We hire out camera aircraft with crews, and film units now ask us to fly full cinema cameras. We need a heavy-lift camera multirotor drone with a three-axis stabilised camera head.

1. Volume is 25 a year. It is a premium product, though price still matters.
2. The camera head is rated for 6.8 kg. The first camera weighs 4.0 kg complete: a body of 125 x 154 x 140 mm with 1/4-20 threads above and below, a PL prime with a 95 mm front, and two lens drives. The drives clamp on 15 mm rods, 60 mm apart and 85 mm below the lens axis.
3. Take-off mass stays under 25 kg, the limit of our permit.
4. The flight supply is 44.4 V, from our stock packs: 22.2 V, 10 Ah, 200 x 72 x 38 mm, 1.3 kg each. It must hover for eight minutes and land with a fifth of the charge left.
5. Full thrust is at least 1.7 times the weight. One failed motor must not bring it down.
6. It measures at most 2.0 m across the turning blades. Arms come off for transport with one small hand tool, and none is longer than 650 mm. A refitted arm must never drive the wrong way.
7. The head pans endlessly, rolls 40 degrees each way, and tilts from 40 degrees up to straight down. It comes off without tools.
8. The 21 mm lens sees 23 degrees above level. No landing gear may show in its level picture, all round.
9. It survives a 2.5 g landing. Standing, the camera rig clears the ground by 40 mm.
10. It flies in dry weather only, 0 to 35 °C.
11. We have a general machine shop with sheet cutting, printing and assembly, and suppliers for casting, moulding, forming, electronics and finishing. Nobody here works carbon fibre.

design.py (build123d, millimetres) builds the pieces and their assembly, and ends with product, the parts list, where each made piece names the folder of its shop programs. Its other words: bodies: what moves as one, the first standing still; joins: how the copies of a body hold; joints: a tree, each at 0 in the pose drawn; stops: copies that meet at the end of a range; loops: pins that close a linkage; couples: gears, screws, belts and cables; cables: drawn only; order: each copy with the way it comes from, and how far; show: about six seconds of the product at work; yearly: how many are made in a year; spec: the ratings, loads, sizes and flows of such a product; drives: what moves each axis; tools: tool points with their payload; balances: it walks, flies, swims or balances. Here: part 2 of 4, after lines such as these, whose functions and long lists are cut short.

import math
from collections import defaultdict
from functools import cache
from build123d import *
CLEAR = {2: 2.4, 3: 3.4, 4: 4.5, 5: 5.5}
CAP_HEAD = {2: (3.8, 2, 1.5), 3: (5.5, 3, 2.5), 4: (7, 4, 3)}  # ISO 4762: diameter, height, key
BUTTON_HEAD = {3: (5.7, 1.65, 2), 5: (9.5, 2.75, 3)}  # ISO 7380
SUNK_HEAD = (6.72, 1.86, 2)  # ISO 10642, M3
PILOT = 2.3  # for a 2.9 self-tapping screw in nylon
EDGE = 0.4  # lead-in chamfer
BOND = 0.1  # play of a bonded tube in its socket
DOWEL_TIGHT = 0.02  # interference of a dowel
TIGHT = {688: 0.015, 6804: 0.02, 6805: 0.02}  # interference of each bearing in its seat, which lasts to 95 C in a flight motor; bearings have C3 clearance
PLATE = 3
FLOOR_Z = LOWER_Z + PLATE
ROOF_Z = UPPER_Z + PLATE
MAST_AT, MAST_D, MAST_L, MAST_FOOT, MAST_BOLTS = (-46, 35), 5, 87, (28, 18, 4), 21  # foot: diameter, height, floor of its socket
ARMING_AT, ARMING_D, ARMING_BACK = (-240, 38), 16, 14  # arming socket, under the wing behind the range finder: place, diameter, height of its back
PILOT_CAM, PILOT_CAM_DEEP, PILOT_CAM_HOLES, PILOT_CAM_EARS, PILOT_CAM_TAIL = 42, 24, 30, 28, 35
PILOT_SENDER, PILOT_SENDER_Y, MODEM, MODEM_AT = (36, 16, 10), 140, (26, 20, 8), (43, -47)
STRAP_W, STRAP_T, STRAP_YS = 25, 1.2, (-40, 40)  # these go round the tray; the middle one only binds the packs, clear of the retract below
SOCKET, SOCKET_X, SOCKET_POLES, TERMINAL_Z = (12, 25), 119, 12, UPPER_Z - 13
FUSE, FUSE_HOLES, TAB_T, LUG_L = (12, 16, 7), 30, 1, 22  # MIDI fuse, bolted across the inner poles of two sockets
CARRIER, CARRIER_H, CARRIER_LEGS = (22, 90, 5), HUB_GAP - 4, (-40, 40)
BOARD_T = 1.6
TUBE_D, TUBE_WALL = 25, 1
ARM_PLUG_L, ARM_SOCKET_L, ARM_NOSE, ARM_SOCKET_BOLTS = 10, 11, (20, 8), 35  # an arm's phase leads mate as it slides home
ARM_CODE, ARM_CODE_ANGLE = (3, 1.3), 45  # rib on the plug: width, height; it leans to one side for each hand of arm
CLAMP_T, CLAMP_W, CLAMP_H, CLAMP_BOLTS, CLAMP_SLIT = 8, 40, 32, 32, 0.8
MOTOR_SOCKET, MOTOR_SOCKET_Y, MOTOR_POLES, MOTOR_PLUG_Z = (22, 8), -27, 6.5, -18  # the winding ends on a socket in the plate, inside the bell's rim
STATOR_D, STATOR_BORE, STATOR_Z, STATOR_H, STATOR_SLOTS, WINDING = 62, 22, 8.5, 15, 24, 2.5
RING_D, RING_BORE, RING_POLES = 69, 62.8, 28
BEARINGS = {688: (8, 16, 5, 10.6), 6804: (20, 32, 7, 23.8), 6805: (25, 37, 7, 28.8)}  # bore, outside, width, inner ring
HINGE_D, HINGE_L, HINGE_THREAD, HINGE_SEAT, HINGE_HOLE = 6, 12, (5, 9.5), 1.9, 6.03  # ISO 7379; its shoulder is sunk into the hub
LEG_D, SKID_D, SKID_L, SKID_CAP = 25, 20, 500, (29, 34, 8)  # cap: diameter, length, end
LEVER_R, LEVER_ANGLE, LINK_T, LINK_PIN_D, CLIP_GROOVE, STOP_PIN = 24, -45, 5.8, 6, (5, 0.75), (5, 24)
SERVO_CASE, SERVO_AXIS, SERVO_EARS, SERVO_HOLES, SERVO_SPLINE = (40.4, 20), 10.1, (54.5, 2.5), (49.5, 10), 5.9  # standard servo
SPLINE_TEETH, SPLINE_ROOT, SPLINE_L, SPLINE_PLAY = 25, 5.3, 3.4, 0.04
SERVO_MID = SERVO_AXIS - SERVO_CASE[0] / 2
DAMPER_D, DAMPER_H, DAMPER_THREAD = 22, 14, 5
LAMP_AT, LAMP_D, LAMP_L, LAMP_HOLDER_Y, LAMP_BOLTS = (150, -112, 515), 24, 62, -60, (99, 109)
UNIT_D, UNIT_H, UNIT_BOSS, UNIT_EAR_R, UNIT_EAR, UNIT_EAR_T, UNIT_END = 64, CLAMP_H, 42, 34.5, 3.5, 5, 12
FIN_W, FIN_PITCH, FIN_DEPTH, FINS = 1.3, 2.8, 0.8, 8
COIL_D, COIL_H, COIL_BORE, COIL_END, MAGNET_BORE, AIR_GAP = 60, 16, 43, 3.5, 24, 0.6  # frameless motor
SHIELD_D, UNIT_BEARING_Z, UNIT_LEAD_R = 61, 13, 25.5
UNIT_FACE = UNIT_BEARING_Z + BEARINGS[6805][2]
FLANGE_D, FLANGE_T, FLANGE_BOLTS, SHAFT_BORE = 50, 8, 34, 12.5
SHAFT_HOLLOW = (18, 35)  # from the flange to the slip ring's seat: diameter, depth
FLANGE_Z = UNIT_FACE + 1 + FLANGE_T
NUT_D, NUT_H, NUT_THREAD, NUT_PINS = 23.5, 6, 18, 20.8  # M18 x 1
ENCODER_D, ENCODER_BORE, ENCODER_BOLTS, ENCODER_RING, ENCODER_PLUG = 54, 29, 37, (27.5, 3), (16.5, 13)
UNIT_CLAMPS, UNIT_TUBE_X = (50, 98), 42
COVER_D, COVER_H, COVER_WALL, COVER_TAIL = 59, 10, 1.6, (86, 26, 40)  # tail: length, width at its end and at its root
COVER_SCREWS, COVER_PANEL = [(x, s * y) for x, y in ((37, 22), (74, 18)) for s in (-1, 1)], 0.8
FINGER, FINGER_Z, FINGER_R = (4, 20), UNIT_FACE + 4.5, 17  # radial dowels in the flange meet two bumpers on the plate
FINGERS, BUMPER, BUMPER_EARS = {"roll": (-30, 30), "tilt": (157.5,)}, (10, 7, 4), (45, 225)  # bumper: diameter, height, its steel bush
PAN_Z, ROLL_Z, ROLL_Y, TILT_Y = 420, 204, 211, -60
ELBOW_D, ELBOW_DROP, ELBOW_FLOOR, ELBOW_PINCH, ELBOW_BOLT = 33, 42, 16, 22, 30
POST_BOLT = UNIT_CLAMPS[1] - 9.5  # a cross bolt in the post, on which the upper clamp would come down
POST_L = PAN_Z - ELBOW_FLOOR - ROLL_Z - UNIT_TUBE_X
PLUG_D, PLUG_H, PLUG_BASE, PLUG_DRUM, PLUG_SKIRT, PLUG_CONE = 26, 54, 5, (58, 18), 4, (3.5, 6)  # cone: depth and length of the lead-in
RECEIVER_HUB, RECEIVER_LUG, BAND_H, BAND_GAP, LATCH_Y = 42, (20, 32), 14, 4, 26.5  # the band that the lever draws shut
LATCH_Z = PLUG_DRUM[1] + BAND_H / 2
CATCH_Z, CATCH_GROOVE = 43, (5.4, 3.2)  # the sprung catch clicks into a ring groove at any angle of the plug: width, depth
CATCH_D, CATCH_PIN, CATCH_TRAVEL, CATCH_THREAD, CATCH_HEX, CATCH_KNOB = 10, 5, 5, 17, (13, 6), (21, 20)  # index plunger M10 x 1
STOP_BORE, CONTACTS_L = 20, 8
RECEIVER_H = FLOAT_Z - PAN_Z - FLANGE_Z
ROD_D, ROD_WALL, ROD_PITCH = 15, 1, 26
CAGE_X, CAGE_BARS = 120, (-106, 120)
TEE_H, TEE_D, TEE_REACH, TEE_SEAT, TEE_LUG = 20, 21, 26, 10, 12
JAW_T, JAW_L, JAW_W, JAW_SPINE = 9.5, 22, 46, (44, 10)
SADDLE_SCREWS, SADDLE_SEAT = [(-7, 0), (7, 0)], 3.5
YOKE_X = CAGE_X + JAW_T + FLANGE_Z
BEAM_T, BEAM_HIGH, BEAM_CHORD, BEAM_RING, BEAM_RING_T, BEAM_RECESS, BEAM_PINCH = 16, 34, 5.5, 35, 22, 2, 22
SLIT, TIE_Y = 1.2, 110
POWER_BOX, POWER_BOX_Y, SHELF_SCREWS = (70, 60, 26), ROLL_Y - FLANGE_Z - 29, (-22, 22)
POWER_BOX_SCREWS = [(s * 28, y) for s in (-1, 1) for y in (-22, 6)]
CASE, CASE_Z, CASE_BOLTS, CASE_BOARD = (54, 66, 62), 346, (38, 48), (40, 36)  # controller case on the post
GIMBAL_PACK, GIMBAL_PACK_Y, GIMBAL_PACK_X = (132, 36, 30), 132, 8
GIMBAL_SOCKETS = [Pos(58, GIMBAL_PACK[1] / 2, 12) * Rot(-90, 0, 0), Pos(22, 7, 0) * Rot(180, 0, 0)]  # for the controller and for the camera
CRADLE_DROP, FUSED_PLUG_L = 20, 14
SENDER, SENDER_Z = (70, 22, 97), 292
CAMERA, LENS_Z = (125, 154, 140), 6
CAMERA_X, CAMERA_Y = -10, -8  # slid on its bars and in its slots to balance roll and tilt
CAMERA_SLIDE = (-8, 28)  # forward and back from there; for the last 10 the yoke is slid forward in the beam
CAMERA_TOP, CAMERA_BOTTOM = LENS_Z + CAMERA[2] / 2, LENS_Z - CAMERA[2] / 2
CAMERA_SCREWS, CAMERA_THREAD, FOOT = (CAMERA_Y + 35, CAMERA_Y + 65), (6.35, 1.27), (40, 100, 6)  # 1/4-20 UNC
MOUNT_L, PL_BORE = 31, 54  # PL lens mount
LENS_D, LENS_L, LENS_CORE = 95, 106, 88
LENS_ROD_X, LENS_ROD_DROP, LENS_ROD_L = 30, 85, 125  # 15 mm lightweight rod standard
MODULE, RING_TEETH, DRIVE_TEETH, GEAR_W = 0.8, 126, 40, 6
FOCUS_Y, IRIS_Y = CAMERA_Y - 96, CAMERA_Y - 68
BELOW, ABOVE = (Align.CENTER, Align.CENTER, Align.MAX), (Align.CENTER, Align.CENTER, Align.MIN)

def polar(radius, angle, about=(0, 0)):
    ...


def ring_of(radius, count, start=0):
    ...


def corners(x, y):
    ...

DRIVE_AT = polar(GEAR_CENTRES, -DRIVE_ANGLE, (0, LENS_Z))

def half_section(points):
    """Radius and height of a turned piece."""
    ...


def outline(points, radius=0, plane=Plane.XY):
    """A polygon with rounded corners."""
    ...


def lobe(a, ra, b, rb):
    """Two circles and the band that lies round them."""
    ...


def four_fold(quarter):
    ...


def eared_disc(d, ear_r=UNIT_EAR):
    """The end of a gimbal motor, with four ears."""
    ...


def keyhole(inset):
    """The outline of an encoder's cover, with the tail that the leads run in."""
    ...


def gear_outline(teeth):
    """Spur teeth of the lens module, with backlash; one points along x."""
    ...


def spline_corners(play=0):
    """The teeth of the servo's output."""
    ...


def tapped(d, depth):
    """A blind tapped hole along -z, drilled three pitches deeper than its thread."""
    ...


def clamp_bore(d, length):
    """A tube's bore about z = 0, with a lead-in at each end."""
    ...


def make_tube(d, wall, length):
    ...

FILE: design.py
def make_release_socket():
    """Hangs under the floating plate. A saw cut frees its lower end as a band, which the lever draws round the plug."""
    (wide, reach), low, bore = RECEIVER_LUG, PLUG_DRUM[1], PLUG_D / 2
    with BuildPart() as socket:
        with BuildSketch(Plane.XY.offset(low)) as shape:
            Circle(RECEIVER_HUB / 2)
            Rectangle(wide, reach, align=(Align.CENTER, Align.MIN))
            fillet([v for v in shape.vertices() if abs(abs(v.X) - wide / 2) < 0.01 and v.Y < reach - 1], 5)
        extrude(amount=RECEIVER_H - low)
        revolve(half_section([(0, low), (bore + EDGE, low), (bore, low + EDGE), (bore, PLUG_H + 0.5), (STOP_BORE / 2, PLUG_H + 0.5), (STOP_BORE / 2, RECEIVER_H), (0, RECEIVER_H)]),
                Axis.Z, mode=Mode.SUBTRACT)
        with Locations((0, 2, low + BAND_H)):
            Box(2 * reach, reach, SLIT, align=(Align.CENTER, Align.MIN, Align.MIN), mode=Mode.SUBTRACT)
            Box(BAND_GAP, reach, BAND_H, align=(Align.CENTER, Align.MIN, Align.MAX), mode=Mode.SUBTRACT)
        with Locations(Pos(0, LATCH_Y, LATCH_Z) * Rot(0, 90, 0)):
            Hole(2.5)
            Cylinder(CLEAR[5] / 2, wide / 2, align=ABOVE, mode=Mode.SUBTRACT)
        with Locations(Pos(0, reach, CATCH_Z) * Rot(-90, 0, 0)):
            Hole(CATCH_D / 2, reach - 5)
        with Locations(*[(x, y, RECEIVER_H) for x, y in ring_of(FLANGE_BOLTS / 2, 4, 45)]):
            add(tapped(4, 9), mode=Mode.SUBTRACT)
    return socket.part


def make_release_plug():
    """Its drum sits on the pan motor's flange and seats under the socket; the cone lifts the catch, which drops into the groove."""
    r, bore, (drum, high), (cone, lead), (wide, deep) = PLUG_D / 2 - 0.03, SHAFT_BORE / 2, PLUG_DRUM, PLUG_CONE, CATCH_GROOVE
    pilot, low, top = FLANGE_D / 2 + 0.05, CATCH_Z - wide / 2, CATCH_Z + wide / 2
    with BuildPart() as plug:
        revolve(half_section([(bore, 0), (pilot, 0), (pilot, EDGE - PLUG_SKIRT), (pilot + EDGE, -PLUG_SKIRT), (drum / 2, -PLUG_SKIRT), (drum / 2, high - 1), (drum / 2 - 1, high), (r, high),
                              (r, low), (r - deep, low), (r - deep, top), (r, top), (r, PLUG_H - lead), (r - cone, PLUG_H), (bore, PLUG_H)]), Axis.Z)
        with Locations(*[(x, y, high) for x, y in ring_of(FLANGE_BOLTS / 2, 4)]):
            CounterBoreHole(CLEAR[4] / 2, 3.75, high - PLUG_BASE)
        with Locations(*ring_of(FLANGE_BOLTS / 2, 4, 45)):
            Cylinder(7, high - 4, align=ABOVE, mode=Mode.SUBTRACT)  # lightening
    return plug.part


# ---------------------------------------------------------------- gimbal motor unit

def fin_grooves():
    return [(k - (FINS - 1) / 2) * FIN_PITCH for k in range(FINS)]


def make_gimbal_housing(finned):
    r, half, bore, seat = UNIT_D / 2, UNIT_H / 2, COIL_D / 2 + 0.025, (BEARINGS[6805][1] - TIGHT[6805]) / 2
    with BuildPart() as housing:
        Cylinder(r, UNIT_H)
        for z in (-half, half - UNIT_EAR_T):
            extrude(Pos(0, 0, z) * eared_disc(UNIT_D + 2), UNIT_EAR_T, dir=(0, 0, 1))
        Cylinder(UNIT_BOSS / 2 - 0.05, UNIT_FACE, align=ABOVE)
        revolve(half_section([(0, -half), (SHIELD_D / 2 + EDGE, -half), (SHIELD_D / 2, EDGE - half), (SHIELD_D / 2, -UNIT_END), (bore, -UNIT_END), (bore, COIL_H / 2), (bore - 1.3, COIL_H / 2), (bore - 1.3, UNIT_END),
                              (seat - 1.5, UNIT_END), (seat - 1.5, UNIT_BEARING_Z), (seat, UNIT_BEARING_Z), (seat, UNIT_FACE - EDGE), (seat + EDGE, UNIT_FACE), (0, UNIT_FACE)]), Axis.Z, mode=Mode.SUBTRACT)
        if finned:
            with BuildSketch(Plane.XZ):
                with Locations(*[(r, z) for z in fin_grooves()]):
                    Rectangle(2 * FIN_DEPTH, FIN_W)
            revolve(axis=Axis.Z, mode=Mode.SUBTRACT)
        with Locations(*ring_of(UNIT_EAR_R, 4, 45)):
            Hole(1.5)
    return housing.part


def make_end_shield():
    """Drawn turned over, its boss toward +z.."""
    r, half, seat, boss = SHIELD_D / 2 - 0.015, UNIT_H / 2, (BEARINGS[6804][1] - TIGHT[6804]) / 2, UNIT_BOSS / 2 - 0.05
    with BuildPart() as shield:
        revolve(half_section([(seat - 1.5, UNIT_END), (r, UNIT_END), (r, half), (boss, half), (boss, UNIT_FACE), (seat + EDGE, UNIT_FACE), (seat, UNIT_FACE - EDGE), (seat, UNIT_BEARING_Z), (seat - 1.5, UNIT_BEARING_Z)]), Axis.Z)
        with Locations(*ring_of(ENCODER_BOLTS / 2, 2, 90)):
            Hole(1)
        with Locations((UNIT_LEAD_R, 0)):
            Hole(2.5)
    return shield.part


def make_gimbal_shaft():
    big, small, seat, thread, bore = BEARINGS[6805][0] / 2, BEARINGS[6804][0] / 2, MAGNET_BORE / 2 - 0.015, NUT_THREAD / 2, SHAFT_BORE / 2
    end, rotor = -UNIT_FACE - NUT_H, COIL_H / 2 + 2
    with BuildPart() as shaft:
        revolve(half_section([(bore, end), (thread - 0.7, end), (thread, end + 0.7), (thread, -UNIT_FACE - 1.5), (thread - 0.7, -UNIT_FACE - 1.5), (thread - 0.7, 0.5 - UNIT_FACE), (small - EDGE, 0.5 - UNIT_FACE),
                              (small, 0.5 + EDGE - UNIT_FACE), (small, -rotor), (seat - EDGE, -rotor), (seat, EDGE - rotor), (seat, rotor), (big, rotor), (big, UNIT_FACE), (big + 1.5, UNIT_FACE), (big + 1.5, UNIT_FACE + 1),
                              (FLANGE_D / 2, UNIT_FACE + 1), (FLANGE_D / 2, FLANGE_Z - EDGE), (FLANGE_D / 2 - EDGE, FLANGE_Z), (bore, FLANGE_Z)]), Axis.Z)
        with Locations((0, 0, FLANGE_Z)):
            Hole(SHAFT_HOLLOW[0] / 2, SHAFT_HOLLOW[1])
        with Locations(*ring_of(FLANGE_BOLTS / 2, 4)):
            Hole(2)
        with Locations(*[Rot(0, 0, angle) * Pos(FLANGE_D / 2, 0, FINGER_Z) * Rot(0, 90, 0) for angles in FINGERS.values() for angle in angles]):
            Hole((FINGER[0] - DOWEL_TIGHT) / 2, FLANGE_D / 2 - 4)
    return shaft.part


def make_preload_nut():
    with BuildPart() as nut:
        Cylinder(NUT_D / 2, NUT_H, align=ABOVE)
        Hole(NUT_THREAD / 2)
        with Locations(*[(x, y, NUT_H) for x, y in ring_of(NUT_PINS / 2, 2)]):
            Hole(0.75, 2)  # for a pin spanner
    return nut.part


def make_gimbal_plate():
    with BuildPart() as plate:
        with BuildSketch() as shape:
            add(eared_disc(UNIT_D + 2))
            ear, end = polar(UNIT_EAR_R, 45)[0], UNIT_CLAMPS[1] + 6
            add(outline([(ear, ear + UNIT_EAR), (end, CLAMP_W / 2 + 1), (end, -CLAMP_W / 2 - 1), (ear, -ear - UNIT_EAR)]))
            fillet(shape.vertices().group_by(Axis.X)[-1], 5)
            with Locations((sum(UNIT_CLAMPS) / 2, 0)):
                RectangleRounded(34, 18, 8, mode=Mode.SUBTRACT)
        extrude(amount=PLATE)
        Hole(UNIT_BOSS / 2)
        with Locations(*ring_of(UNIT_EAR_R, 4, 45), *[(x, s * CLAMP_BOLTS / 2) for x in UNIT_CLAMPS for s in (-1, 1)]):
            Hole(CLEAR[3] / 2)
        with Locations((UNIT_LEAD_R, 0)):
            Hole(2.5)
        with Locations(*COVER_SCREWS):
            Hole(1.5)
    return plate.part


def make_encoder_board():
    with BuildPart() as board:
        Cylinder(ENCODER_D / 2, BOARD_T, align=ABOVE)
        Hole(ENCODER_BORE / 2)
        with Locations(*ring_of(ENCODER_BOLTS / 2, 2, 90)):
            Hole(1.1)
        with Locations((UNIT_LEAD_R + 2.5, 0)):
            Box(12, 8, 3 * BOARD_T, mode=Mode.SUBTRACT)  # the motor's leads pass here
    return board.part


def make_encoder_cover():
    """Its ears only lie round the heads of the housing's screws; four screws of its own hold it to the plate."""
    with BuildPart() as cover:
        for wall, mode in ((0, Mode.ADD), (COVER_WALL, Mode.SUBTRACT)):
            with BuildPart(mode=mode) as room:
                extrude(keyhole(wall), COVER_H - wall)
                chamfer(room.edges().group_by(Axis.Z)[-1], 2.5 - 0.6 * wall)
        with BuildSketch():
            add(eared_disc(UNIT_D + 2, UNIT_EAR + 1.2))
            for x, y in COVER_SCREWS:
                add(lobe((x, y / 2), 5, (x, y), 4))
            add(keyhole(1), mode=Mode.SUBTRACT)
        extrude(amount=PLATE)
        extrude(Pos(0, 0, COVER_H) * lobe((0, 0), 13, (COVER_TAIL[0] - 16, 0), 7), COVER_PANEL)
        with Locations(*ring_of(UNIT_EAR_R, 4, 45)):
            Hole(CAP_HEAD[3][0] / 2 + 0.3)
        with Locations(*COVER_SCREWS):
            Hole(CLEAR[3] / 2)
        with Locations(*[(UNIT_CLAMPS[0], s * CLAMP_BOLTS / 2, 0) for s in (-1, 1)]):
            Cylinder(3.8, COVER_H, align=ABOVE, mode=Mode.SUBTRACT)  # room for the clamp's nuts
        with Locations((COVER_TAIL[0], 0, 0)):
            Box(10, 10, 7, align=ABOVE, mode=Mode.SUBTRACT)  # the leads leave here
        Hole(2.75)
    return cover.part


# ---------------------------------------------------------------- gimbal frame and cage

def make_elbow():
    """The pan tube slides through it along y; the post is bonded in from below, and cross-bolted."""
    with BuildPart() as elbow:
        with BuildSketch(Plane.XZ) as shape:
            Circle(ELBOW_D / 2)
            Rectangle(ELBOW_D, ELBOW_FLOOR + 2, align=(Align.CENTER, Align.MAX))
            with Locations((0, ELBOW_PINCH - 3)):
                RectangleRounded(18, 18, 2)
            fillet([v for v in shape.vertices() if abs(abs(v.X) - 9) < 0.01 and v.Y < ELBOW_D / 2], 3.5)
        extrude(amount=ELBOW_D / 2, both=True)
        add(clamp_bore(TUBE_D, ELBOW_D), rotation=(90, 0, 0), mode=Mode.SUBTRACT)
        with Locations((0, 0, -ELBOW_DROP)):
            Cylinder(TUBE_D / 2 + 2.5, ELBOW_DROP - ELBOW_FLOOR - 2, align=ABOVE)
            Hole((TUBE_D + BOND) / 2, ELBOW_DROP - ELBOW_FLOOR)
        with Locations((0, 0, ELBOW_PINCH)):
            Box(SLIT, ELBOW_D, ELBOW_PINCH, mode=Mode.SUBTRACT)
        with Locations(Pos(0, 0, ELBOW_PINCH) * Rot(0, 90, 0)):
            Hole(2.5)
            Cylinder(CLEAR[5] / 2, 9, align=ABOVE, mode=Mode.SUBTRACT)
        with Locations(Pos(0, 0, -ELBOW_BOLT) * Rot(0, 90, 0)):
            Hole(1.6)
    return elbow.part


def post_holes():
    return POST_BOLT - UNIT_TUBE_X, POST_L + ELBOW_FLOOR - ELBOW_BOLT


def make_gimbal_post():
    with BuildPart() as tube:
        add(make_tube(TUBE_D, TUBE_WALL, POST_L))
        with Locations(*[Pos(0, 0, z) * Rot(90, 0, 0) for z in post_holes()]):
            Hole(1.6)
    return tube.part


def make_roll_beam():
    """A truss with a slit clamp at each end; drawn lying, its back at z = 0."""
    top = lambda x: BEAM_HIGH - (x - 35) * (BEAM_HIGH - 11) / (YOKE_X - 35) - BEAM_CHORD
    windows = [[(31, top(35) - 8), (31, 8 - top(35)), (66, 0)], [(37, top(37)), (72, 3), (104, top(104))], [(37, -top(37)), (72, -3), (104, -top(104))],
               [(82, 0), (116, top(116) - 1), (136, top(136) - 1), (136, 1 - top(136)), (116, 1 - top(116))]]
    with BuildPart() as beam:
        with BuildSketch() as truss:
            add(outline(four_fold([(YOKE_X, 11), (35, BEAM_HIGH)])))
            with Locations((YOKE_X, 0), (-YOKE_X, 0)):
                Circle(BEAM_RING / 2)
            fillet([v for v in truss.vertices() if 100 < abs(v.X) < YOKE_X and abs(v.Y) > 1], 6)
            for side in (-1, 1):
                for window in windows:
                    add(outline([(side * x, y) for x, y in window], 3.5), mode=Mode.SUBTRACT)
        extrude(amount=BEAM_T)
        with BuildSketch() as rings:
            with Locations(Pos(YOKE_X, 0), Pos(-YOKE_X, 0) * Rot(0, 0, 180)):
                Circle(BEAM_RING / 2)
                with Locations((BEAM_PINCH - 3, 0)):
                    RectangleRounded(18, 18, 2)
            fillet([v for v in rings.vertices() if abs(abs(v.Y) - 9) < 0.01 and abs(v.X) < YOKE_X + BEAM_RING / 2], 3.5)
        extrude(amount=BEAM_RING_T)
        Hole(FLANGE_D / 2 + 0.1, BEAM_RECESS)
        Hole(8)
        with Locations(*ring_of(FLANGE_BOLTS / 2, 4, 45)):
            Hole(CLEAR[4] / 2)
        with Locations(*[Pos(x, BEAM_HIGH, BEAM_T / 2) * Rot(-90, 0, 0) for x in SHELF_SCREWS]):
            add(tapped(3, 8), mode=Mode.SUBTRACT)
        for side in (-1, 1):
            with Locations((side * YOKE_X, 0, BEAM_RING_T / 2)):
                add(clamp_bore(TUBE_D, BEAM_RING_T), mode=Mode.SUBTRACT)
            with Locations((side * (YOKE_X + BEAM_PINCH), 0, BEAM_RING_T / 2)):
                Box(BEAM_PINCH, SLIT, BEAM_RING_T, mode=Mode.SUBTRACT)
                Cylinder(2.5, 20, rotation=(90, 0, 0), mode=Mode.SUBTRACT)
                Cylinder(CLEAR[5] / 2, 10, rotation=(90, 0, 0), align=ABOVE, mode=Mode.SUBTRACT)
    return beam.part


def shelf_holes():
    return [(x, ROLL_Y - FLANGE_Z + BEAM_RECESS - BEAM_T / 2 - POWER_BOX_Y) for x in SHELF_SCREWS]


def make_box_shelf():
    """Screwed to the top of the roll beam."""
    with BuildPart() as shelf:
        with BuildSketch():
            RectangleRounded(*POWER_BOX[:2], 4)
            with Locations((0, -8)):
                RectangleRounded(34, 26, 6, mode=Mode.SUBTRACT)
        extrude(amount=PLATE)
        with Locations(*[(x, y, PLATE) for x, y in shelf_holes()]):
            CounterSinkHole(CLEAR[3] / 2, SUNK_HEAD[0] / 2, counter_sink_angle=90)
        with Locations(*POWER_BOX_SCREWS):
            Hole(1.6)
    return shelf.part


def make_cage_tee():
    """Clamps an upright, along z; a cross bar is bonded into its socket from -x."""
    with BuildPart() as tee:
        with BuildSketch() as shape:
            Circle(TEE_D / 2)
            Rectangle(TEE_D / 2 + 1, TEE_D, align=(Align.MAX, Align.CENTER))
            with Locations((TEE_LUG - 2, 0)):
                RectangleRounded(11, 12, 1.5)
            fillet([v for v in shape.vertices() if abs(abs(v.Y) - 6) < 0.01 and v.X < TEE_D / 2], 3.5)
        extrude(amount=TEE_H / 2, both=True)
        with Locations(Pos(-TEE_REACH, 0, 0) * Rot(0, 90, 0)):
            Cylinder(ROD_D / 2 + 1.75, TEE_REACH - TEE_SEAT, align=ABOVE)
            Hole((ROD_D + BOND) / 2, TEE_REACH - TEE_SEAT)
        add(clamp_bore(ROD_D, TEE_H), mode=Mode.SUBTRACT)
        with Locations((TEE_LUG, 0, 0)):
            Box(TEE_LUG, SLIT, TEE_H, mode=Mode.SUBTRACT)
            Cylinder(1.5, 14, rotation=(90, 0, 0), mode=Mode.SUBTRACT)
            Cylinder(CLEAR[3] / 2, 7, rotation=(90, 0, 0), align=ABOVE, mode=Mode.SUBTRACT)
    return tee.part


def make_rod_jaw(saddle):
    """One half of a clamp on two cage rods, which lie along x. The saddle is tapped, and is screwed to the camera's hanger or base."""
    with BuildPart() as jaw:
        with BuildSketch(Plane.XY.offset(CLAMP_SLIT / 2)) as shape:
            RectangleRounded(JAW_L, JAW_W, 2)
            SlotOverall(*JAW_SPINE)
            fillet([v for v in shape.vertices() if abs(abs(v.X) - JAW_L / 2) < 0.01 and abs(v.Y) < JAW_SPINE[1]], 3.5)
        extrude(amount=JAW_T - CLAMP_SLIT / 2)
        with Locations(*[Pos(0, s * ROD_PITCH / 2, 0) * Rot(0, 90, 0) for s in (-1, 1)]):
            Hole(ROD_D / 2)
        with Locations(*ring_of(FLANGE_BOLTS / 2, 2)):
            Hole(2 if saddle else CLEAR[4] / 2)
        if saddle:
            with Locations(*[Pos(x, y, 0) * Rot(180, 0, 0) for x, y in SADDLE_SCREWS]):
                CounterBoreHole(CLEAR[3] / 2, 3, SADDLE_SEAT)
    return jaw.part


def camera_foot():
    """The tongue that lies on the camera; its slot lets the camera slide to balance."""
    with BuildSketch() as shape:
        add(outline([(-FOOT[0] / 2, 0), (FOOT[0] / 2, 0), (FOOT[0] / 2, FOOT[1] - 10), (FOOT[0] / 2 - 10, FOOT[1]), (10 - FOOT[0] / 2, FOOT[1]), (-FOOT[0] / 2, FOOT[1] - 10)]))
        with Locations((0, (sum(CAMERA_SCREWS) + sum(CAMERA_SLIDE)) / 2)):
            SlotCenterToCenter(CAMERA_SCREWS[1] + CAMERA_SLIDE[1] - CAMERA_SCREWS[0] - CAMERA_SLIDE[0], 6.8, rotation=90, mode=Mode.SUBTRACT)
    return shape.sketch


def make_camera_hanger():
    high = CAGE_BARS[1] - JAW_T - CAMERA_TOP
    with BuildPart() as hanger:
        extrude(camera_foot(), FOOT[2], dir=(0, 0, 1))
        Box(FOOT[0], 14, high, align=ABOVE)
        with BuildSketch(Plane.XZ):
            with Locations((0, (high + FOOT[2]) / 2)):
                RectangleRounded(22, 18, 5)
        extrude(amount=8, both=True, mode=Mode.SUBTRACT)
        with Locations(*[(x, y, high) for x, y in SADDLE_SCREWS]):
            Hole(1.5, 12)
    return hanger.part


def make_camera_base():
    """Drawn turned over, so that it stands like the hanger; it also takes the two lens rods."""
    high, rods = CAMERA_BOTTOM - CAGE_BARS[0] - JAW_T, LENS_ROD_DROP - CAMERA[2] / 2
    with BuildPart() as base:
        with BuildSketch() as foot:
            add(camera_foot())
            Rectangle(FOOT[0] + 20, 16)
            fillet([v for v in foot.vertices() if abs(v.Y - 8) < 0.01 and abs(v.X) < FOOT[0] / 2 + 1], 6)
        extrude(amount=FOOT[2], dir=(0, 0, 1))
        with BuildSketch(Plane.XZ):
            add(outline([(-36, 0), (36, 0), (41, 5), (41, 24), (22, high), (-22, high), (-41, 24), (-41, 5)]))
            with Locations((0, 15.5)):
                RectangleRounded(24, 14, 5, mode=Mode.SUBTRACT)
            with Locations((LENS_ROD_X, rods), (-LENS_ROD_X, rods)):
                Circle((ROD_D + BOND) / 2, mode=Mode.SUBTRACT)
        extrude(amount=8, both=True)
        with Locations(*[(x, y, high) for x, y in SADDLE_SCREWS]):
            Hole(1.5, 12)
    return base.part


def make_controller_shell(rear):
    """Half of the case that is clamped round the post. The front half holds the board; the rear one carries the video sender."""
    (wide, deep, high), back = CASE, CASE[1] / 2
    with BuildPart() as shell:
        with BuildSketch() as shape:
            add(outline([(-wide / 2, 0.5), (wide / 2, 0.5), (wide / 2, back), (-wide / 2, back)]))
            fillet(shape.vertices().group_by(Axis.Y)[-1], 4)
        extrude(amount=high / 2, both=True)
        with Locations((0, 0, 0)):
            Box(wide - 4, 2 * back - 4, high - 6, mode=Mode.SUBTRACT)
        with BuildSketch(Plane.XZ.offset(-0.5)):
            with Locations(*corners(*CASE_BOLTS)):
                Circle(4.5)
        extrude(amount=0.5 - back)
        with Locations(*[Pos(x, 0, z) * Rot(-90, 0, 0) for x, z in corners(*CASE_BOLTS)]):
            if rear:
                Hole(CLEAR[3] / 2)
                with Locations((0, 0, 3)):
                    Cylinder(3.1, back, align=ABOVE, mode=Mode.SUBTRACT)
            else:
                Hole(PILOT / 2, 10)
        if rear:
            with Locations((0, back - 1.25, -high / 2 + 2)):
                Box(22, 2.5, CASE_Z - high / 2 + 2 - (SENDER_Z - SENDER[2] / 2), align=BELOW)
        Hole(TUBE_D / 2 - 0.02)
        if not rear:
            with Locations((wide / 2, back - 8, 0), (-wide / 2, back - 8, 0)):
                Box(8, 7, 30, mode=Mode.SUBTRACT)  # the leads enter here
    return shell.part


def make_pack_cradle():
    """Clamps the pan tube, along y; the gimbal's pack is strapped under its tray."""
    with BuildPart() as cradle:
        with BuildSketch(Plane.XZ):
            Circle(TUBE_D / 2 + 3)
            with Locations((0, -CRADLE_DROP / 2 - 4)):
                Rectangle(22, CRADLE_DROP - 8)
            with Locations((0, 18)):
                RectangleRounded(14, 11, 2)
            Circle(TUBE_D / 2 + 0.02, mode=Mode.SUBTRACT)
            with Locations((0, 18)):
                Rectangle(1.5, 16, mode=Mode.SUBTRACT)
        extrude(amount=9, both=True)
        with BuildSketch(Plane.XY.offset(-CRADLE_DROP)):
            with Locations((GIMBAL_PACK_X, 0)):
                RectangleRounded(GIMBAL_PACK[0] - 12, GIMBAL_PACK[1], 4)
        extrude(amount=3)
        with Locations(Pos(0, 0, 19) * Rot(0, 90, 0)):
            Hole(CLEAR[3] / 2)
    return cradle.part


# ---------------------------------------------------------------- standard parts

def make_socket_screw(d, length, button=False):
    head, high, key = (BUTTON_HEAD if button else CAP_HEAD)[d]
    crown = [(head / 2, 0.25 * high), (0.4 * head, 0.65 * high), (0.25 * head, high)] if button else [(head / 2, high)]
    with BuildPart() as screw:
        revolve(half_section([(0, -length), (d / 2, -length), (d / 2, 0), (head / 2, 0), *crown, (0, high)]), Axis.Z)
        with BuildSketch(Plane.XY.offset(high)):
            RegularPolygon(key / 2, 6, major_radius=False)
        extrude(amount=-0.6 * high, mode=Mode.SUBTRACT)
    return screw.part


def make_sunk_screw(length):
    head, high, key = SUNK_HEAD
    with BuildPart() as screw:
        revolve(half_section([(0, -length), (1.5, -length), (1.5, -high), (head / 2, 0), (0, 0)]), Axis.Z)
        with BuildSketch():
            RegularPolygon(key / 2, 6, major_radius=False)
        extrude(amount=-0.6 * high, mode=Mode.SUBTRACT)
    return screw.part


def make_tapping_screw():
    with BuildPart() as screw:
        revolve(half_section([(0, -9.5), (0.3, -9.5), (1.45, -7.2), (1.45, 0), (2.75, 0), (2.75, 1.4), (1.8, 2.4), (0, 2.4)]), Axis.Z)
    return screw.part


def make_camera_screw():
    with BuildPart() as screw:
        revolve(half_section([(0, -12.7), (CAMERA_THREAD[0] / 2, -12.7), (CAMERA_THREAD[0] / 2, 0), (6, 0), (6, 2.5), (5, 3.5), (0, 3.5)]), Axis.Z)
        with BuildSketch(Plane.XY.offset(3.5)):
            RegularPolygon(2, 6, major_radius=False)
        extrude(amount=-2.5, mode=Mode.SUBTRACT)
    return screw.part


def make_shoulder_screw():
    r, (thread, tail), top = HINGE_D / 2, HINGE_THREAD, HINGE_L + 4.5
    with BuildPart() as screw:
        revolve(half_section([(0, -tail), (thread / 2, -tail), (thread / 2, -2.4), (1.93, -2.4), (1.93, 0), (r, 0), (r, HINGE_L), (5, HINGE_L), (5, top), (0, top)]), Axis.Z)
        with BuildSketch(Plane.XY.offset(top)):
            RegularPolygon(1.5, 6, major_radius=False)
        extrude(amount=-2.4, mode=Mode.SUBTRACT)
    return screw.part


def make_lock_nut():
    with BuildPart() as nut:
        with BuildSketch():
            RegularPolygon(2.75, 6, major_radius=False)
        extrude(amount=2.4)
        Cylinder(2.5, 4, align=ABOVE)
        Hole(1.5)
    return nut.part


def make_ring(outside, bore, high):
    """A washer, a spacer or a ring magnet."""
    return make_tube(outside, (outside - bore) / 2, high)


def make_disc_spring(outside, bore, thick, high):
    """Unloaded, with its outer edge on z = 0."""
    with BuildPart() as disc:
        revolve(half_section([(outside / 2, 0), (outside / 2, thick), (bore / 2, high), (bore / 2, high - thick)]), Axis.Z)
    return disc.part


def make_e_clip():
    """DIN 6799, open toward +x."""
    with BuildPart() as clip:
        with BuildSketch():
            Circle(5.5)
            Circle(CLIP_GROOVE[0] / 2, mode=Mode.SUBTRACT)
            Rectangle(6, 4.2, align=(Align.MIN, Align.CENTER), mode=Mode.SUBTRACT)
        extrude(amount=0.7)
    return clip.part


def make_cable_tie():
    """As it lies round a tube and the leads on top of it."""
    with BuildPart() as tie:
        with BuildSketch():
            add(lobe((0, 0), TUBE_D / 2 + 1.2, (0, 6), TUBE_D / 2 + 1.1))
            with Locations((0, -TUBE_D / 2)):
                Rectangle(6.4, 4.6, align=(Align.CENTER, Align.MAX))
            add(lobe((0, 0), TUBE_D / 2, (0, 6), TUBE_D / 2 - 0.1), mode=Mode.SUBTRACT)
        extrude(amount=1.8, both=True)
    return tie.part


def make_tube_plug(d):
    """Ribbed, for a wall of 1; the tube ends at z = 0."""
    r = d / 2 - 1
    ribs = [p for z in (-7, -4) for p in ((r - 0.6, z - 1), (r + 0.02, z), (r + 0.02, z + 0.6), (r - 0.6, z + 0.6))]
    with BuildPart() as plug:
        revolve(half_section([(0, 0), (r - 1.6, 0), (r - 1.6, -8), *ribs, (r - 0.6, 0), (d / 2, 0), (d / 2, 0.8), (d / 2 - 1, 1.5), (0, 1.5)]), Axis.Z)
    return plug.part


def make_bearing_ring(number, outer):
    bore, outside, width, inner = BEARINGS[number]
    return make_ring(outside, inner + 0.1, width) if outer else make_ring(inner, bore, width)


def make_flanged_bush(bore, outside, length, flange, thick):
    with BuildPart() as bush:
        revolve(half_section([(bore / 2, thick - length), (outside / 2, thick - length), (outside / 2, 0), (flange / 2, 0), (flange / 2, thick), (bore / 2, thick)]), Axis.Z)
    return bush.part


def make_dowel(d, length):
    with BuildPart() as pin:
        Cylinder(d / 2, length, align=ABOVE)
        chamfer(pin.edges().filter_by(GeomType.CIRCLE), EDGE)
    return pin.part


def make_set_screw():
    """M4 x 5; its top lies on z = 0."""
    with BuildPart() as screw:
        revolve(half_section([(0, -5), (1.5, -5), (2, -4.5), (2, 0), (0, 0)]), Axis.Z)
        with BuildSketch():
            RegularPolygon(1, 6, major_radius=False)
        extrude(amount=-2, mode=Mode.SUBTRACT)
    return screw.part


def make_bumper():
    """The screw's head lies in its recess, on the steel bush."""
    d, high, bush = BUMPER
    with BuildPart() as bumper:
        revolve(half_section([(1.6, 0), (d / 2, 0), (d / 2, high), (3, high), (3, bush), (1.6, bush)]), Axis.Z)
    return bumper.part


def make_catch_body():
    """The hexagon seats on z = 0; the pin points to -z."""
    with BuildPart() as body:
        Cylinder(CATCH_D / 2, CATCH_THREAD, align=BELOW)
        chamfer(body.edges().group_by(Axis.Z)[0], 0.6)
        with BuildSketch():
            RegularPolygon(CATCH_HEX[0] / 2, 6, major_radius=False)
        extrude(amount=CATCH_HEX[1])
        Hole(CATCH_PIN / 2 + 0.03)
    return body.part


def make_catch_pin():
    r, tip, low, knob, high = CATCH_PIN / 2, -CATCH_THREAD - CATCH_TRAVEL, CATCH_HEX[1] + 0.3, CATCH_KNOB[0] / 2, CATCH_KNOB[1]
    with BuildPart() as pin:
        revolve(half_section([(0, tip), (r - EDGE, tip), (r, tip + EDGE), (r, low), (6.5, low), (6.5, low + 6), (knob, low + 12), (knob, low + 15), (6, low + high), (0, low + high)]), Axis.Z)
    return pin.part


def make_clamp_lever(stud):
    """A toggle lever on an M5 stud; its paddle stands in line with the stud. Drawn shut, with cam and stud as one"""
    with BuildPart() as lever:
        Cylinder(2.5, stud, align=BELOW)
        Cylinder(5, 4, align=ABOVE)
        extrude(outline([(-5, 3), (5, 3), (5, 13), (1, 20), (0, 42), (-3, 42), (-5, 16)], 1.2, Plane.YZ), 6, both=True)
    return lever.part


def make_damper():
    """Rubber bonded to a tapped insert at each end, so that it takes pull as well as push."""
    r = DAMPER_D / 2
    with BuildPart() as damper:
        revolve(half_section([(0, 0), (r - 2, 0), (r, 2), (r, 5), (r - 1.2, DAMPER_H / 2), (r, DAMPER_H - 5), (r, DAMPER_H - 2), (r - 2, DAMPER_H), (0, DAMPER_H)]), Axis.Z)
        with Locations((0, 0, 0), (0, 0, DAMPER_H)):
            Hole(1.5, DAMPER_THREAD)
    return damper.part


def make_skid_cap():
    d, length, end = SKID_CAP
    r = d / 2
    with BuildPart() as cap:
        revolve(half_section([(0, 0), (0.97 * SKID_D / 2, 0), (0.97 * SKID_D / 2, end - length), (r - 3, end - length), (r - 1.5, end - length + 2), (r - 1.5, -16), (r, -15), (r, -10), (r - 1.5, -9),
                              (r - 1.5, -6), (r, -5), (r, end - 4), (r - 1, end - 1.5), (r - 3.5, end), (0, end)]), Axis.Z)
    return cap.part


def make_strap(wide, high, band):
    """A hook-and-loop strap as it lies round its load, which runs along y. Drawn endless, without its buckle"""
    with BuildPart() as strap:
        with BuildSketch(Plane.XZ):
            RectangleRounded(wide + 2 * STRAP_T, high + 2 * STRAP_T, STRAP_T + 0.3)
            Rectangle(wide, high, mode=Mode.SUBTRACT)
        extrude(amount=band / 2, both=True)
    return strap.part


# ---------------------------------------------------------------- bought units

def make_box(size, radius=2):
    """A cased module or a pack, standing on z = 0."""
    with BuildPart() as box:
        Box(*size, align=ABOVE)
        fillet(box.edges(), radius)
    return box.part


def make_finned_box(size, fins):
    with BuildPart() as box:
        with BuildSketch():
            RectangleRounded(size[0], size[1], 2)
        extrude(amount=size[2])
        with Locations((0, 0, size[2])):
            with GridLocations(0, (size[1] - 3) / fins, 1, fins):
                Box(size[0], 0.5 * size[1] / fins, 0.35 * size[2], align=BELOW, mode=Mode.SUBTRACT)
    return box.part

def make_stator():
    with BuildPart() as stator:
        with BuildSketch():
            Circle(STATOR_D / 2)
            Circle(STATOR_BORE / 2, mode=Mode.SUBTRACT)
        extrude(amount=STATOR_H)
        with BuildSketch(Plane.XY.offset(-WINDING)):
            with PolarLocations(STATOR_D / 2 - 6.5, STATOR_SLOTS):
                Rectangle(10, 4.4)  # the coils' heads
        extrude(amount=STATOR_H + 2 * WINDING)
    return stator.part


def make_magnet_ring():
    with BuildPart() as ring:
        with BuildSketch():
            Circle(RING_D / 2)
            Circle(RING_BORE / 2, mode=Mode.SUBTRACT)
            with PolarLocations(RING_BORE / 2, RING_POLES):
                Rectangle(3.6, 1, mode=Mode.SUBTRACT)  # between the magnets
        extrude(amount=STATOR_H)
    return ring.part


def make_gimbal_stator():
    r, bore, half = COIL_D / 2, COIL_BORE / 2, COIL_H / 2
    end = [(r, half), (r - 1.8, half), (r - 1.8, half + COIL_END - 1), (r - 2.8, half + COIL_END), (bore + 2.3, half + COIL_END), (bore + 1.3, half + COIL_END - 1), (bore + 1.3, half), (bore, half)]
    with BuildPart() as stator:
        revolve(half_section(end + [(q, -z) for q, z in end[::-1]]), Axis.Z)
        with PolarLocations(bore, 18):
            Box(2.4, 1.2, COIL_H, mode=Mode.SUBTRACT)  # slot mouths
    return stator.part


def make_gimbal_rotor():
    with BuildPart() as rotor:
        with BuildSketch():
            Circle(COIL_BORE / 2 - AIR_GAP)
            Circle(MAGNET_BORE / 2, mode=Mode.SUBTRACT)
            with PolarLocations(COIL_BORE / 2 - AIR_GAP, 20):
                Rectangle(4.8, 0.5, mode=Mode.SUBTRACT)  # between the magnets
        extrude(amount=COIL_H / 2 + 2, both=True)
    return rotor.part


def make_slip_ring(rotor):
    with BuildPart() as ring:
        if rotor:
            Cylinder(2.55, 5, align=ABOVE)
            Cylinder(2.55, 4, align=BELOW)
        else:
            Cylinder(SHAFT_BORE / 2 - 0.05, 19.5, align=ABOVE)
            Hole(2.6, 5.1)
    return ring.part


def make_servo_case():
    with BuildPart() as case:
        with BuildSketch(Plane.XY.offset(-26.7)):
            with Locations((SERVO_MID, 0)):
                RectangleRounded(*SERVO_CASE, 2)
        extrude(amount=36.7)
        with BuildSketch():
            with Locations((SERVO_MID, 0)):
                RectangleRounded(SERVO_EARS[0], SERVO_CASE[1], 1.6)
                with Locations(*corners(*SERVO_HOLES)):
                    Circle(2.2, mode=Mode.SUBTRACT)
        extrude(amount=SERVO_EARS[1])
        Cylinder(6.5, 11.6, align=ABOVE)
        with Locations((0, 0, 11.6)):
            Hole(SERVO_SPLINE / 2 + 0.2, 2)
    return case.part


def make_servo_output():
    with BuildPart() as output:
        with Locations((0, 0, 9.6)):
            Cylinder(SERVO_SPLINE / 2, 5.8 - SPLINE_L, align=ABOVE)
        extrude(Pos(0, 0, 15.4 - SPLINE_L) * outline(spline_corners()), SPLINE_L)
        with Locations((0, 0, 15.4)):
            Hole(1.5, 4.8)
    return output.part


def make_power_socket():
    """Its two screw terminals lie on z = 0, with a rib between them; its flange lies on the carrier."""
    flange, top = FLOOR_Z + CARRIER_H - TERMINAL_Z, ROOF_Z + 6 - TERMINAL_Z
    with BuildPart() as socket:
        with BuildSketch():
            RectangleRounded(*SOCKET, 2)
        extrude(amount=top)
        with BuildSketch(Plane.XY.offset(flange)):
            RectangleRounded(SOCKET[0] + 6, SOCKET[1] + 5, 3)
        extrude(amount=3.5)
        with BuildSketch(Plane.XY.offset(top)):
            RectangleRounded(SOCKET[0] - 2, SOCKET[1] - 2, 2)
        extrude(amount=-6, mode=Mode.SUBTRACT)
        with Locations(*ring_of(SOCKET_POLES / 2, 2, 90)):
            Hole(2.5, 8)
        Box(SOCKET[0], 1.2, 4, align=BELOW)
    return socket.part


def make_power_plug():
    with BuildPart() as plug:
        with BuildSketch():
            RectangleRounded(SOCKET[0] - 1.96, SOCKET[1] - 1.96, 2.02)
        extrude(amount=6)
        with BuildSketch(Plane.XY.offset(6)):
            RectangleRounded(SOCKET[0] + 1, SOCKET[1] + 1, 3)
        extrude(amount=12)
    return plug.part


def code_rib(hand, play=0):
    """Keeps an arm out of the roots of the other hand, also if it is turned over."""
    wide, high = ARM_CODE
    with BuildSketch() as rib:
        Rectangle(ARM_NOSE[0] / 2 + high + play, wide + 2 * play, align=(Align.MIN, Align.CENTER))
    return Rot(0, 0, hand * ARM_CODE_ANGLE) * rib.sketch


def make_arm_socket(hand):
    """Its flange lies on z = 0, its mouth toward -z."""
    with BuildPart() as socket:
        with BuildSketch():
            for side in (-1, 1):
                add(lobe((0, 0), 13, (0, side * ARM_SOCKET_BOLTS / 2), 3.5))
            with Locations(*ring_of(ARM_SOCKET_BOLTS / 2, 2, 90)):
                Circle(CLEAR[3] / 2, mode=Mode.SUBTRACT)
        extrude(amount=3)
        Cylinder(12.6, ARM_SOCKET_L, align=ABOVE)
        Hole(ARM_NOSE[0] / 2, ARM_NOSE[1])
        extrude(code_rib(hand, 0.2), ARM_NOSE[1], mode=Mode.SUBTRACT)
    return socket.part


def make_arm_plug(hand):
    """The arm's tube begins at z = 0."""
    nose, r = ARM_NOSE[0] / 2 + 0.02, (TUBE_D - BOND) / 2 - TUBE_WALL
    with BuildPart() as plug:
        revolve(half_section([(0, 0.5 - ARM_NOSE[1]), (nose - 1, 0.5 - ARM_NOSE[1]), (nose, 1.5 - ARM_NOSE[1]), (nose, 0), (r, 0), (r, ARM_PLUG_L), (0, ARM_PLUG_L)]), Axis.Z)
        extrude(code_rib(-hand), 1.5 - ARM_NOSE[1])
    return plug.part


def make_main_fuse():
    """Its tabs lie under z = 0."""
    with BuildPart() as fuse:
        with BuildSketch():
            RectangleRounded(FUSE[0], FUSE_HOLES + 10, 2)
            with Locations(*ring_of(FUSE_HOLES / 2, 2, 90)):
                Circle(2.65, mode=Mode.SUBTRACT)
        extrude(amount=-TAB_T)
        with Locations((0, 0, -TAB_T / 2)):
            Box(*FUSE)
    return fuse.part


def make_ring_lug():
    """Its tab lies under z = 0; its barrel points to -x and takes two mains."""
    with BuildPart() as lug:
        with BuildSketch():
            with Locations((-5, 0)):
                SlotCenterToCenter(10, 9.5)
            Circle(2.65, mode=Mode.SUBTRACT)
        extrude(amount=-TAB_T)
        with BuildSketch(Plane.YZ.offset(-LUG_L)):
            with Locations((0, -3)):
                SlotOverall(11, 6)
        extrude(amount=11)
    return lug.part


def make_motor_socket():
    """Its flange lies under the motor plate."""
    wide, thick = MOTOR_SOCKET
    with BuildPart() as socket:
        with BuildSketch(Plane.XY.offset(1)):
            SlotOverall(wide, thick)
        extrude(amount=-PLATE - 7)
        with BuildSketch(Plane.XY.offset(-PLATE)):
            SlotOverall(wide + 3, thick + 3)
        extrude(amount=-1.5)
        with BuildSketch(Plane.XY.offset(-PLATE - 6)):
            SlotOverall(wide - 2, thick - 2)
        extrude(amount=6, mode=Mode.SUBTRACT)
    return socket.part


def make_motor_plug():
    wide, thick = MOTOR_SOCKET
    with BuildPart() as plug:
        with BuildSketch(Plane.XY.offset(-PLATE - 6)):
            SlotOverall(wide - 1.96, thick - 1.96)
        extrude(amount=6)
        with BuildSketch(Plane.XY.offset(-PLATE - 6)):
            SlotOverall(wide, thick)
        extrude(amount=MOTOR_PLUG_Z + PLATE + 6)
    return plug.part


def make_arming_socket():
    """Its flange lies under the wing, at z = 0; its mouth points down."""
    r = ARMING_D / 2
    with BuildPart() as socket:
        revolve(half_section([(0, -4), (r - 2, -4), (r - 2, -10), (r, -10), (r, -2), (r + 2.5, -2), (r + 2.5, 0), (r, 0), (r, ARMING_BACK), (0, ARMING_BACK)]), Axis.Z)
    return socket.part


def make_arming_plug():
    """Drawn with its screw ring as one; the ring lies round the socket's rim."""
    r = ARMING_D / 2
    with BuildPart() as plug:
        revolve(half_section([(0, -24), (r + 0.5, -24), (r + 1.5, -23), (r + 1.5, -3), (r + 0.1, -3), (r + 0.1, -10), (r - 1.98, -10), (r - 1.98, -4), (0, -4)]), Axis.Z)
    return plug.part


def make_power_box():
    with BuildPart() as box:
        add(make_box(POWER_BOX))
        with Locations(*POWER_BOX_SCREWS):
            Hole(1.5, 7)
    return box.part


def make_pilot_sender():
    """Its stub aerial points aft, out of the hub."""
    with BuildPart() as sender:
        add(make_box(PILOT_SENDER, 1))
        with Locations(Pos(10, 0, PILOT_SENDER[2] / 2) * Rot(-90, 0, 0)):
            Cylinder(3.5, 60, align=ABOVE)
    return sender.part


def make_gimbal_pack():
    with BuildPart() as pack:
        add(make_box(GIMBAL_PACK, 4))
        with Locations(*GIMBAL_SOCKETS):
            Box(5, 10, 6, align=BELOW, mode=Mode.SUBTRACT)
    return pack.part


def make_fused_plug():
    with BuildPart() as plug:
        add(make_box((8, 13, FUSED_PLUG_L), 1))
        Box(5.04, 10.04, 6, align=BELOW)
    return plug.part


def make_release_contacts(pins):
    """Spring pins in the socket meet rings in the plug at z = 0."""
    with BuildPart() as contacts:
        Cylinder((STOP_BORE if pins else SHAFT_BORE) / 2 - BOND / 2, CONTACTS_L, align=ABOVE if pins else BELOW)
    return contacts.part


def make_voltage_alarm():
    """A three-digit display with two buzzers; its back lies on z = 0."""
    with BuildPart() as alarm:
        with BuildSketch():
            RectangleRounded(36, 25, 3)
        extrude(amount=3)
        with Locations((9, 0, 3)):
            Box(14, 22, 7, align=ABOVE)
        with Locations((-10, 6.2, 3), (-10, -6.2, 3)):
            Cylinder(6, 8, align=ABOVE)
    return alarm.part


def make_balance_plug():
    with BuildPart() as plug:
        Box(28, 24, 7, align=(Align.MIN, Align.CENTER, Align.MIN))
        with Locations((8, 0, 7)):
            Box(1.5, 24, 1, mode=Mode.SUBTRACT)
    return plug.part


def make_charge_tag():
    with BuildPart() as tag:
        with BuildSketch():
            SlotOverall(26, 11)
        extrude(amount=3)
        with Locations((-4, 0, 3)):
            Box(9, 6, 2, align=ABOVE)
    return tag.part


def make_puck():
    ribs = [p for z in (16, 20, 24, 28) for p in ((23, z), (22, z + 0.5), (22, z + 1.5), (23, z + 2))]
    with BuildPart() as puck:
        revolve(half_section([(0, 0), (9, 0), (17, 7), (23, 9), *ribs, (23, 33), (20, 36), (0, 37)]), Axis.Z)
        extrude(Pos(0, 0, 8) * lobe((0, 0), 25, (34, 0), 7), 3)
        for ear in ring_of(27, 4, 45):
            extrude(Pos(0, 0, 8) * lobe((0.7 * ear[0], 0.7 * ear[1]), 7, ear, 3.5), 3)
            with Locations((*ear, 4)):
                Cylinder(2.2, 10, align=ABOVE)  # the screws and nuts of its case
        with Locations((34, 0, 2)):
            Cylinder(5, 18, align=ABOVE)  # the lead's gland
        Hole((MAST_D + BOND) / 2, 8)
    return puck.part


def make_aerial():
    """A blade aerial on a folding base."""
    with BuildPart() as aerial:
        Box(12, 12, 33, align=ABOVE)
        with Locations((0, 0, 33)):
            Box(5, 12, 12, align=BELOW, mode=Mode.SUBTRACT)
        with Locations((0, 0, 27)):
            Cylinder(2, 14, rotation=(0, 90, 0))
        extrude(outline([(-2.4, 24), (2.4, 24), (2.4, 33), (12, 36), (14, 62), (11, 62), (-2.4, 35)], 0, Plane.XZ), 1.5, both=True)
        Hole(1.5, 8)
    return aerial.part


def make_range_finder():
    with BuildPart() as finder:
        revolve(half_section([(0, 0), (14, 0), (14, -12), (12, -13), (7, -23), (5, -24), (5, -29), (6.5, -30), (6.5, -35), (0, -35)]), Axis.Z)
        Hole(1.5, 7)
    return finder.part


def make_pilot_camera():
    """A board camera; its lens points along +z from the face that is screwed on."""
    with BuildPart() as camera:
        Box(36, 36, 9, align=BELOW)
        revolve(half_section([(0, 0), (7, 0), (7, 14), (5, 14), (3.5, 11.5), (0, 12.5)]), Axis.Z)
        with Locations(*corners(PILOT_CAM_HOLES, PILOT_CAM_HOLES)):
            Hole(1, 5)
    return camera.part


def make_lamp():
    with BuildPart() as lamp:
        revolve(half_section([(0, -3), (7.5, -3), (9, 0), (LAMP_D / 2, 0), (LAMP_D / 2, -18), (LAMP_D / 2 - 2, -24), (LAMP_D / 2 - 2, -LAMP_L), (0, -LAMP_L)]), Axis.Z)
    return lamp.part


def make_lamp_lens():
    with BuildPart() as lens:
        revolve(half_section([(0, -3), (7.4, -3), (7.4, -1.5), (4, -0.5), (0, -0.2)]), Axis.Z)
    return lens.part


def make_camera():
    wide, deep, high = CAMERA
    with BuildPart() as camera:
        with Locations((0, CAMERA_Y + deep / 2, LENS_Z)):
            Box(wide, deep, high)
        chamfer(camera.edges(), 5)
        with BuildSketch(Plane.XZ.offset(-CAMERA_Y)):
            with Locations((0, LENS_Z)):
                RectangleRounded(92, 96, 12)
        extrude(amount=5)
        with BuildPart():
            with Locations(Pos(0, CAMERA_Y, LENS_Z) * Rot(90, 0, 0)):
                Cylinder(40, MOUNT_L, align=ABOVE)
                with Locations((0, 0, MOUNT_L - 12)):
                    Cylinder(44, 9, align=ABOVE)  # the PL mount's lock ring and its two ears
                    with PolarLocations(48, 2, 100):
                        Box(14, 9, 9, align=ABOVE)
                with Locations(*[(x, y, 5) for x, y in corners(74, 78)]):
                    Cylinder(3, 2, align=ABOVE)
        with Locations(Pos(0, CAMERA_Y - MOUNT_L, LENS_Z) * Rot(90, 0, 0)):
            Hole(PL_BORE / 2, 14)
        with Locations(*[(s * x, CAMERA_Y + y, CAMERA_TOP) for s in (-1, 1) for x, y in ((34, 12), (46, 12), (46, 28))]):
            Hole(2, 3)  # accessory holes
        with Locations(*[Pos(s * (wide / 2 - 11), CAMERA_Y, LENS_Z + z) * Rot(90, 0, 0) for s in (-1, 1) for z in (-34, 50)]):
            Cylinder(2.2, 1, align=ABOVE)  # screws of the front panel
        with Locations(Pos(8, CAMERA_Y, CAMERA_TOP - 14) * Rot(90, 0, 0)):
            Cylinder(6, 1, align=ABOVE)
        with Locations(*[(-20, CAMERA_Y + deep, z) for z in range(-30, 51, 10)]):
            Box(60, 4, 5, mode=Mode.SUBTRACT)  # air outlet
        with Locations((50, CAMERA_Y + 73, CAMERA_TOP - 1)):
            Cylinder(4, 14, align=ABOVE)
            Cone(3, 2.2, 74, align=ABOVE)  # aerial of the lens control
        with Locations(*[(0, y, z) for y in CAMERA_SCREWS for z in (CAMERA_TOP, CAMERA_BOTTOM)]):
            Hole(CAMERA_THREAD[0] / 2, 8)
    return camera.part


LENS_RINGS = {"iris": (CAMERA_Y - MOUNT_L - IRIS_Y, 26, 50), "focus": (CAMERA_Y - MOUNT_L - FOCUS_Y, 56, 86)}  # gear, from, to


def make_lens_barrel():
    r, core = LENS_D / 2, LENS_CORE / 2
    grooves = [p for _, a, b in LENS_RINGS.values() for p in ((r, a - 0.2), (core, a - 0.2), (core, b + 0.2), (r, b + 0.2))]
    with BuildPart() as barrel:
        revolve(half_section([(0, -12), (PL_BORE / 2, -12), (PL_BORE / 2, 0), (36, 0), (36, 5), (r - 3, 8), (r - 3, 12), (r, 14), *grooves, (r, LENS_L - 1), (r - 1, LENS_L),
                              (r - 9, LENS_L), (r - 10, LENS_L - 3), (r - 13, LENS_L - 4), (29, LENS_L - 10), (29, LENS_L - 14), (0, LENS_L - 14)]), Axis.Z)
    return barrel.part


def make_lens_glass():
    with BuildPart() as glass:
        with BuildSketch(Plane.XZ):
            with BuildLine():
                Polyline((0, LENS_L - 4), (0, LENS_L - 14), (29, LENS_L - 14), (29, LENS_L - 11))
                TangentArc((0, LENS_L - 4), (29, LENS_L - 11), tangent=(1, 0))
            make_face()
        revolve(axis=Axis.Z)
    return glass.part


def make_lens_ring(which):
    gear, start, end = LENS_RINGS[which]
    with BuildPart() as ring:
        with Locations((0, 0, start)):
            Cylinder(LENS_D / 2 + 0.5, end - start, align=ABOVE)
        extrude(Pos(0, 0, gear) * gear_outline(RING_TEETH), GEAR_W / 2, both=True)
        Hole(LENS_CORE / 2 + 0.05)
    return ring.part


LENS_ROD_AT = (LENS_ROD_X - DRIVE_AT[0], LENS_Z - LENS_ROD_DROP - DRIVE_AT[1])  # seen from the drive's gear
DRIVE_PLUGS = [(9, y, -74) for y in (13, 27)]


def make_lens_drive():
    """The case, about its gear's axis, y, with the clamp for a lens rod."""
    with BuildPart() as case:
        with BuildSketch(Plane.XZ.offset(-5)):
            add(outline([(-9, 10), (9, 10), (9, -28), (16, -48), (16, -74), (2, -74), (0, -103), (-22, -103), (-22, -48), (-9, -28)], 3))
            with Locations(LENS_ROD_AT):
                Circle(12)
                Rectangle(16, 34, align=(Align.CENTER, Align.MAX))
                Circle(ROD_D / 2, mode=Mode.SUBTRACT)
        extrude(amount=-30)
        with Locations(Pos(LENS_ROD_AT[0], 5, LENS_ROD_AT[1] - 29) * Rot(90, 0, 0)):
            Cylinder(10, 12, align=ABOVE)  # the clamp's knob
        with Locations(Pos(0, 5, 0) * Rot(90, 0, 0)):
            Hole(3.05, 6)
        with Locations(*DRIVE_PLUGS):
            Hole(3, 6)
    return case.part


def make_drive_gear():
    with BuildPart() as gear:
        extrude(gear_outline(DRIVE_TEETH), GEAR_W / 2, both=True)
        Cylinder(5, GEAR_W / 2 + 2, align=ABOVE)
        Cylinder(3, 10.9, align=BELOW)
    return gear.part


def make_lens_plug(boot):
    with BuildPart() as plug:
        revolve(half_section([(0, -22), (4.5, -22), (4.5, -30), (3, -48), (0, -48)] if boot else [(0, 6), (3, 6), (3, 0), (4.5, 0), (4.5, -22), (0, -22)]), Axis.Z)
    return plug.part


# ---------------------------------------------------------------- where each copy lies, in the order in which it goes in

places, bodies = defaultdict(list), defaultdict(list, hub=[])
joins, joints, stops, loops, couples, drives, cables = [], [], [], [], [], [], []
UP, DOWN, RIGHT, LEFT, BACK, FRONT = (0, 0, 1), (0, 0, -1), (1, 0, 0), (-1, 0, 0), (0, 1, 0), (0, -1, 0)
HERE, OVER, LYING, ALONG_X = Location(), Rot(180, 0, 0), Rot(90, 0, 0), Rot(0, 90, 0)  # z turned down, to -y, to +x


def point(frame, *at):
    return [round(v, 3) for v in (frame * Pos(*at)).position]


def way(frame, toward=UP):
    return [round(v, 6) for v in ((frame * Pos(*toward)).position - frame.position).normalized()]


class Bench:
    """A sub-assembly, laid out in a frame of its own."""

    def __init__(self, name, frame=HERE, body="hub"):
        self.name, self.frame, self.body, self.steps = name, frame, body, []

    def copy(self, piece, at, body=None):
        places[piece].append(self.frame * at)
        bodies[body or self.body].append(f"{piece}-{len(places[piece])}")
        return bodies[body or self.body][-1]

    def step(self, names, side, travel):
        self.steps.append({"put": names, "from": way(self.frame, side), "travel": travel} if self.steps else {"put": names})
        return names

    def put(self, piece, at=HERE, side=UP, travel=60, body=None, **joined):
        """One copy, which comes from that side; joined names what it is glued, pressed or clamped to."""
        name = self.step([self.copy(piece, at, body)], side, travel)[0]
        joins.extend([name, other, how] for how, others in joined.items() for other in ([others] if isinstance(others, str) else others))
        return name

    def several(self, piece, spots, side=None, travel=30, body=None, **joined):
        """Copies that go in side by side, each along its own axis unless a side is named."""
        names = self.step([self.copy(piece, at, body) for at in spots], side or way(spots[0]), travel)
        joins.extend([name, other, how] for how, other in joined.items() for name in names)
        return names

    def unit(self, parts, at=HERE, side=UP, travel=60):
        """The parts of one bought unit, each with its body."""
        return self.step([self.copy(piece, at, body) for piece, body in parts], side, travel)

    def bearing(self, number, at, side, seat, turning):
        outer, inner = self.unit([(f"Bearing {number} outer ring", None), (f"Bearing {number} inner ring", turning)], at, side, 20)
        joins.append([outer, seat, "press"])
        return inner

    def strap(self, piece, at, *round_about):
        self.steps.append({"put": [name := self.copy(piece, at)], "in_place": "wound"})
        joins.extend([name, other, "tie"] for other in round_about)

    def plug(self, piece, tube, end):
        """Closes a tube at z = end."""
        kind, number = tube.split("-")
        at = self.frame.inverse() * places[kind][int(number) - 1] * (Pos(0, 0, end) if end else OVER)
        self.put(piece, at, way(at), 12, press=tube)

    def take(self, other, side=UP, travel=100):
        built = {"group": other.name, "steps": other.steps}
        self.step([f"@{other.name}"], side, travel)
        self.steps.insert(-1, built)


def heads_up(spots, z):
    return [Pos(x, y, z) for x, y in spots]


def heads_down(spots, z):
    return [Pos(x, y, z) * OVER for x, y in spots]


def hinge(name, on, frame, moves=None, **more):
    joints.append({"name": name, "type": "hinge", "on": on, "moves": moves or name, "at": point(frame, 0, 0, 0), "axis": way(frame), **more})


def bolt_through(bench, stations):
    spots = [(x, s * CLAMP_BOLTS / 2) for x in stations for s in (-1, 1)]
    bench.several("Screw M3x45", heads_up(spots, CLAMP_H / 2 + PLATE), travel=50)
    bench.several("Lock nut M3", heads_down(spots, -CLAMP_H / 2 - PLATE), travel=12)


def cross_bolt(bench, screw, at, d):
    bench.several(screw, [at * Pos(0, 0, d / 2)], travel=45)
    bench.several("Lock nut M3", [at * OVER * Pos(0, 0, d / 2)], travel=12)
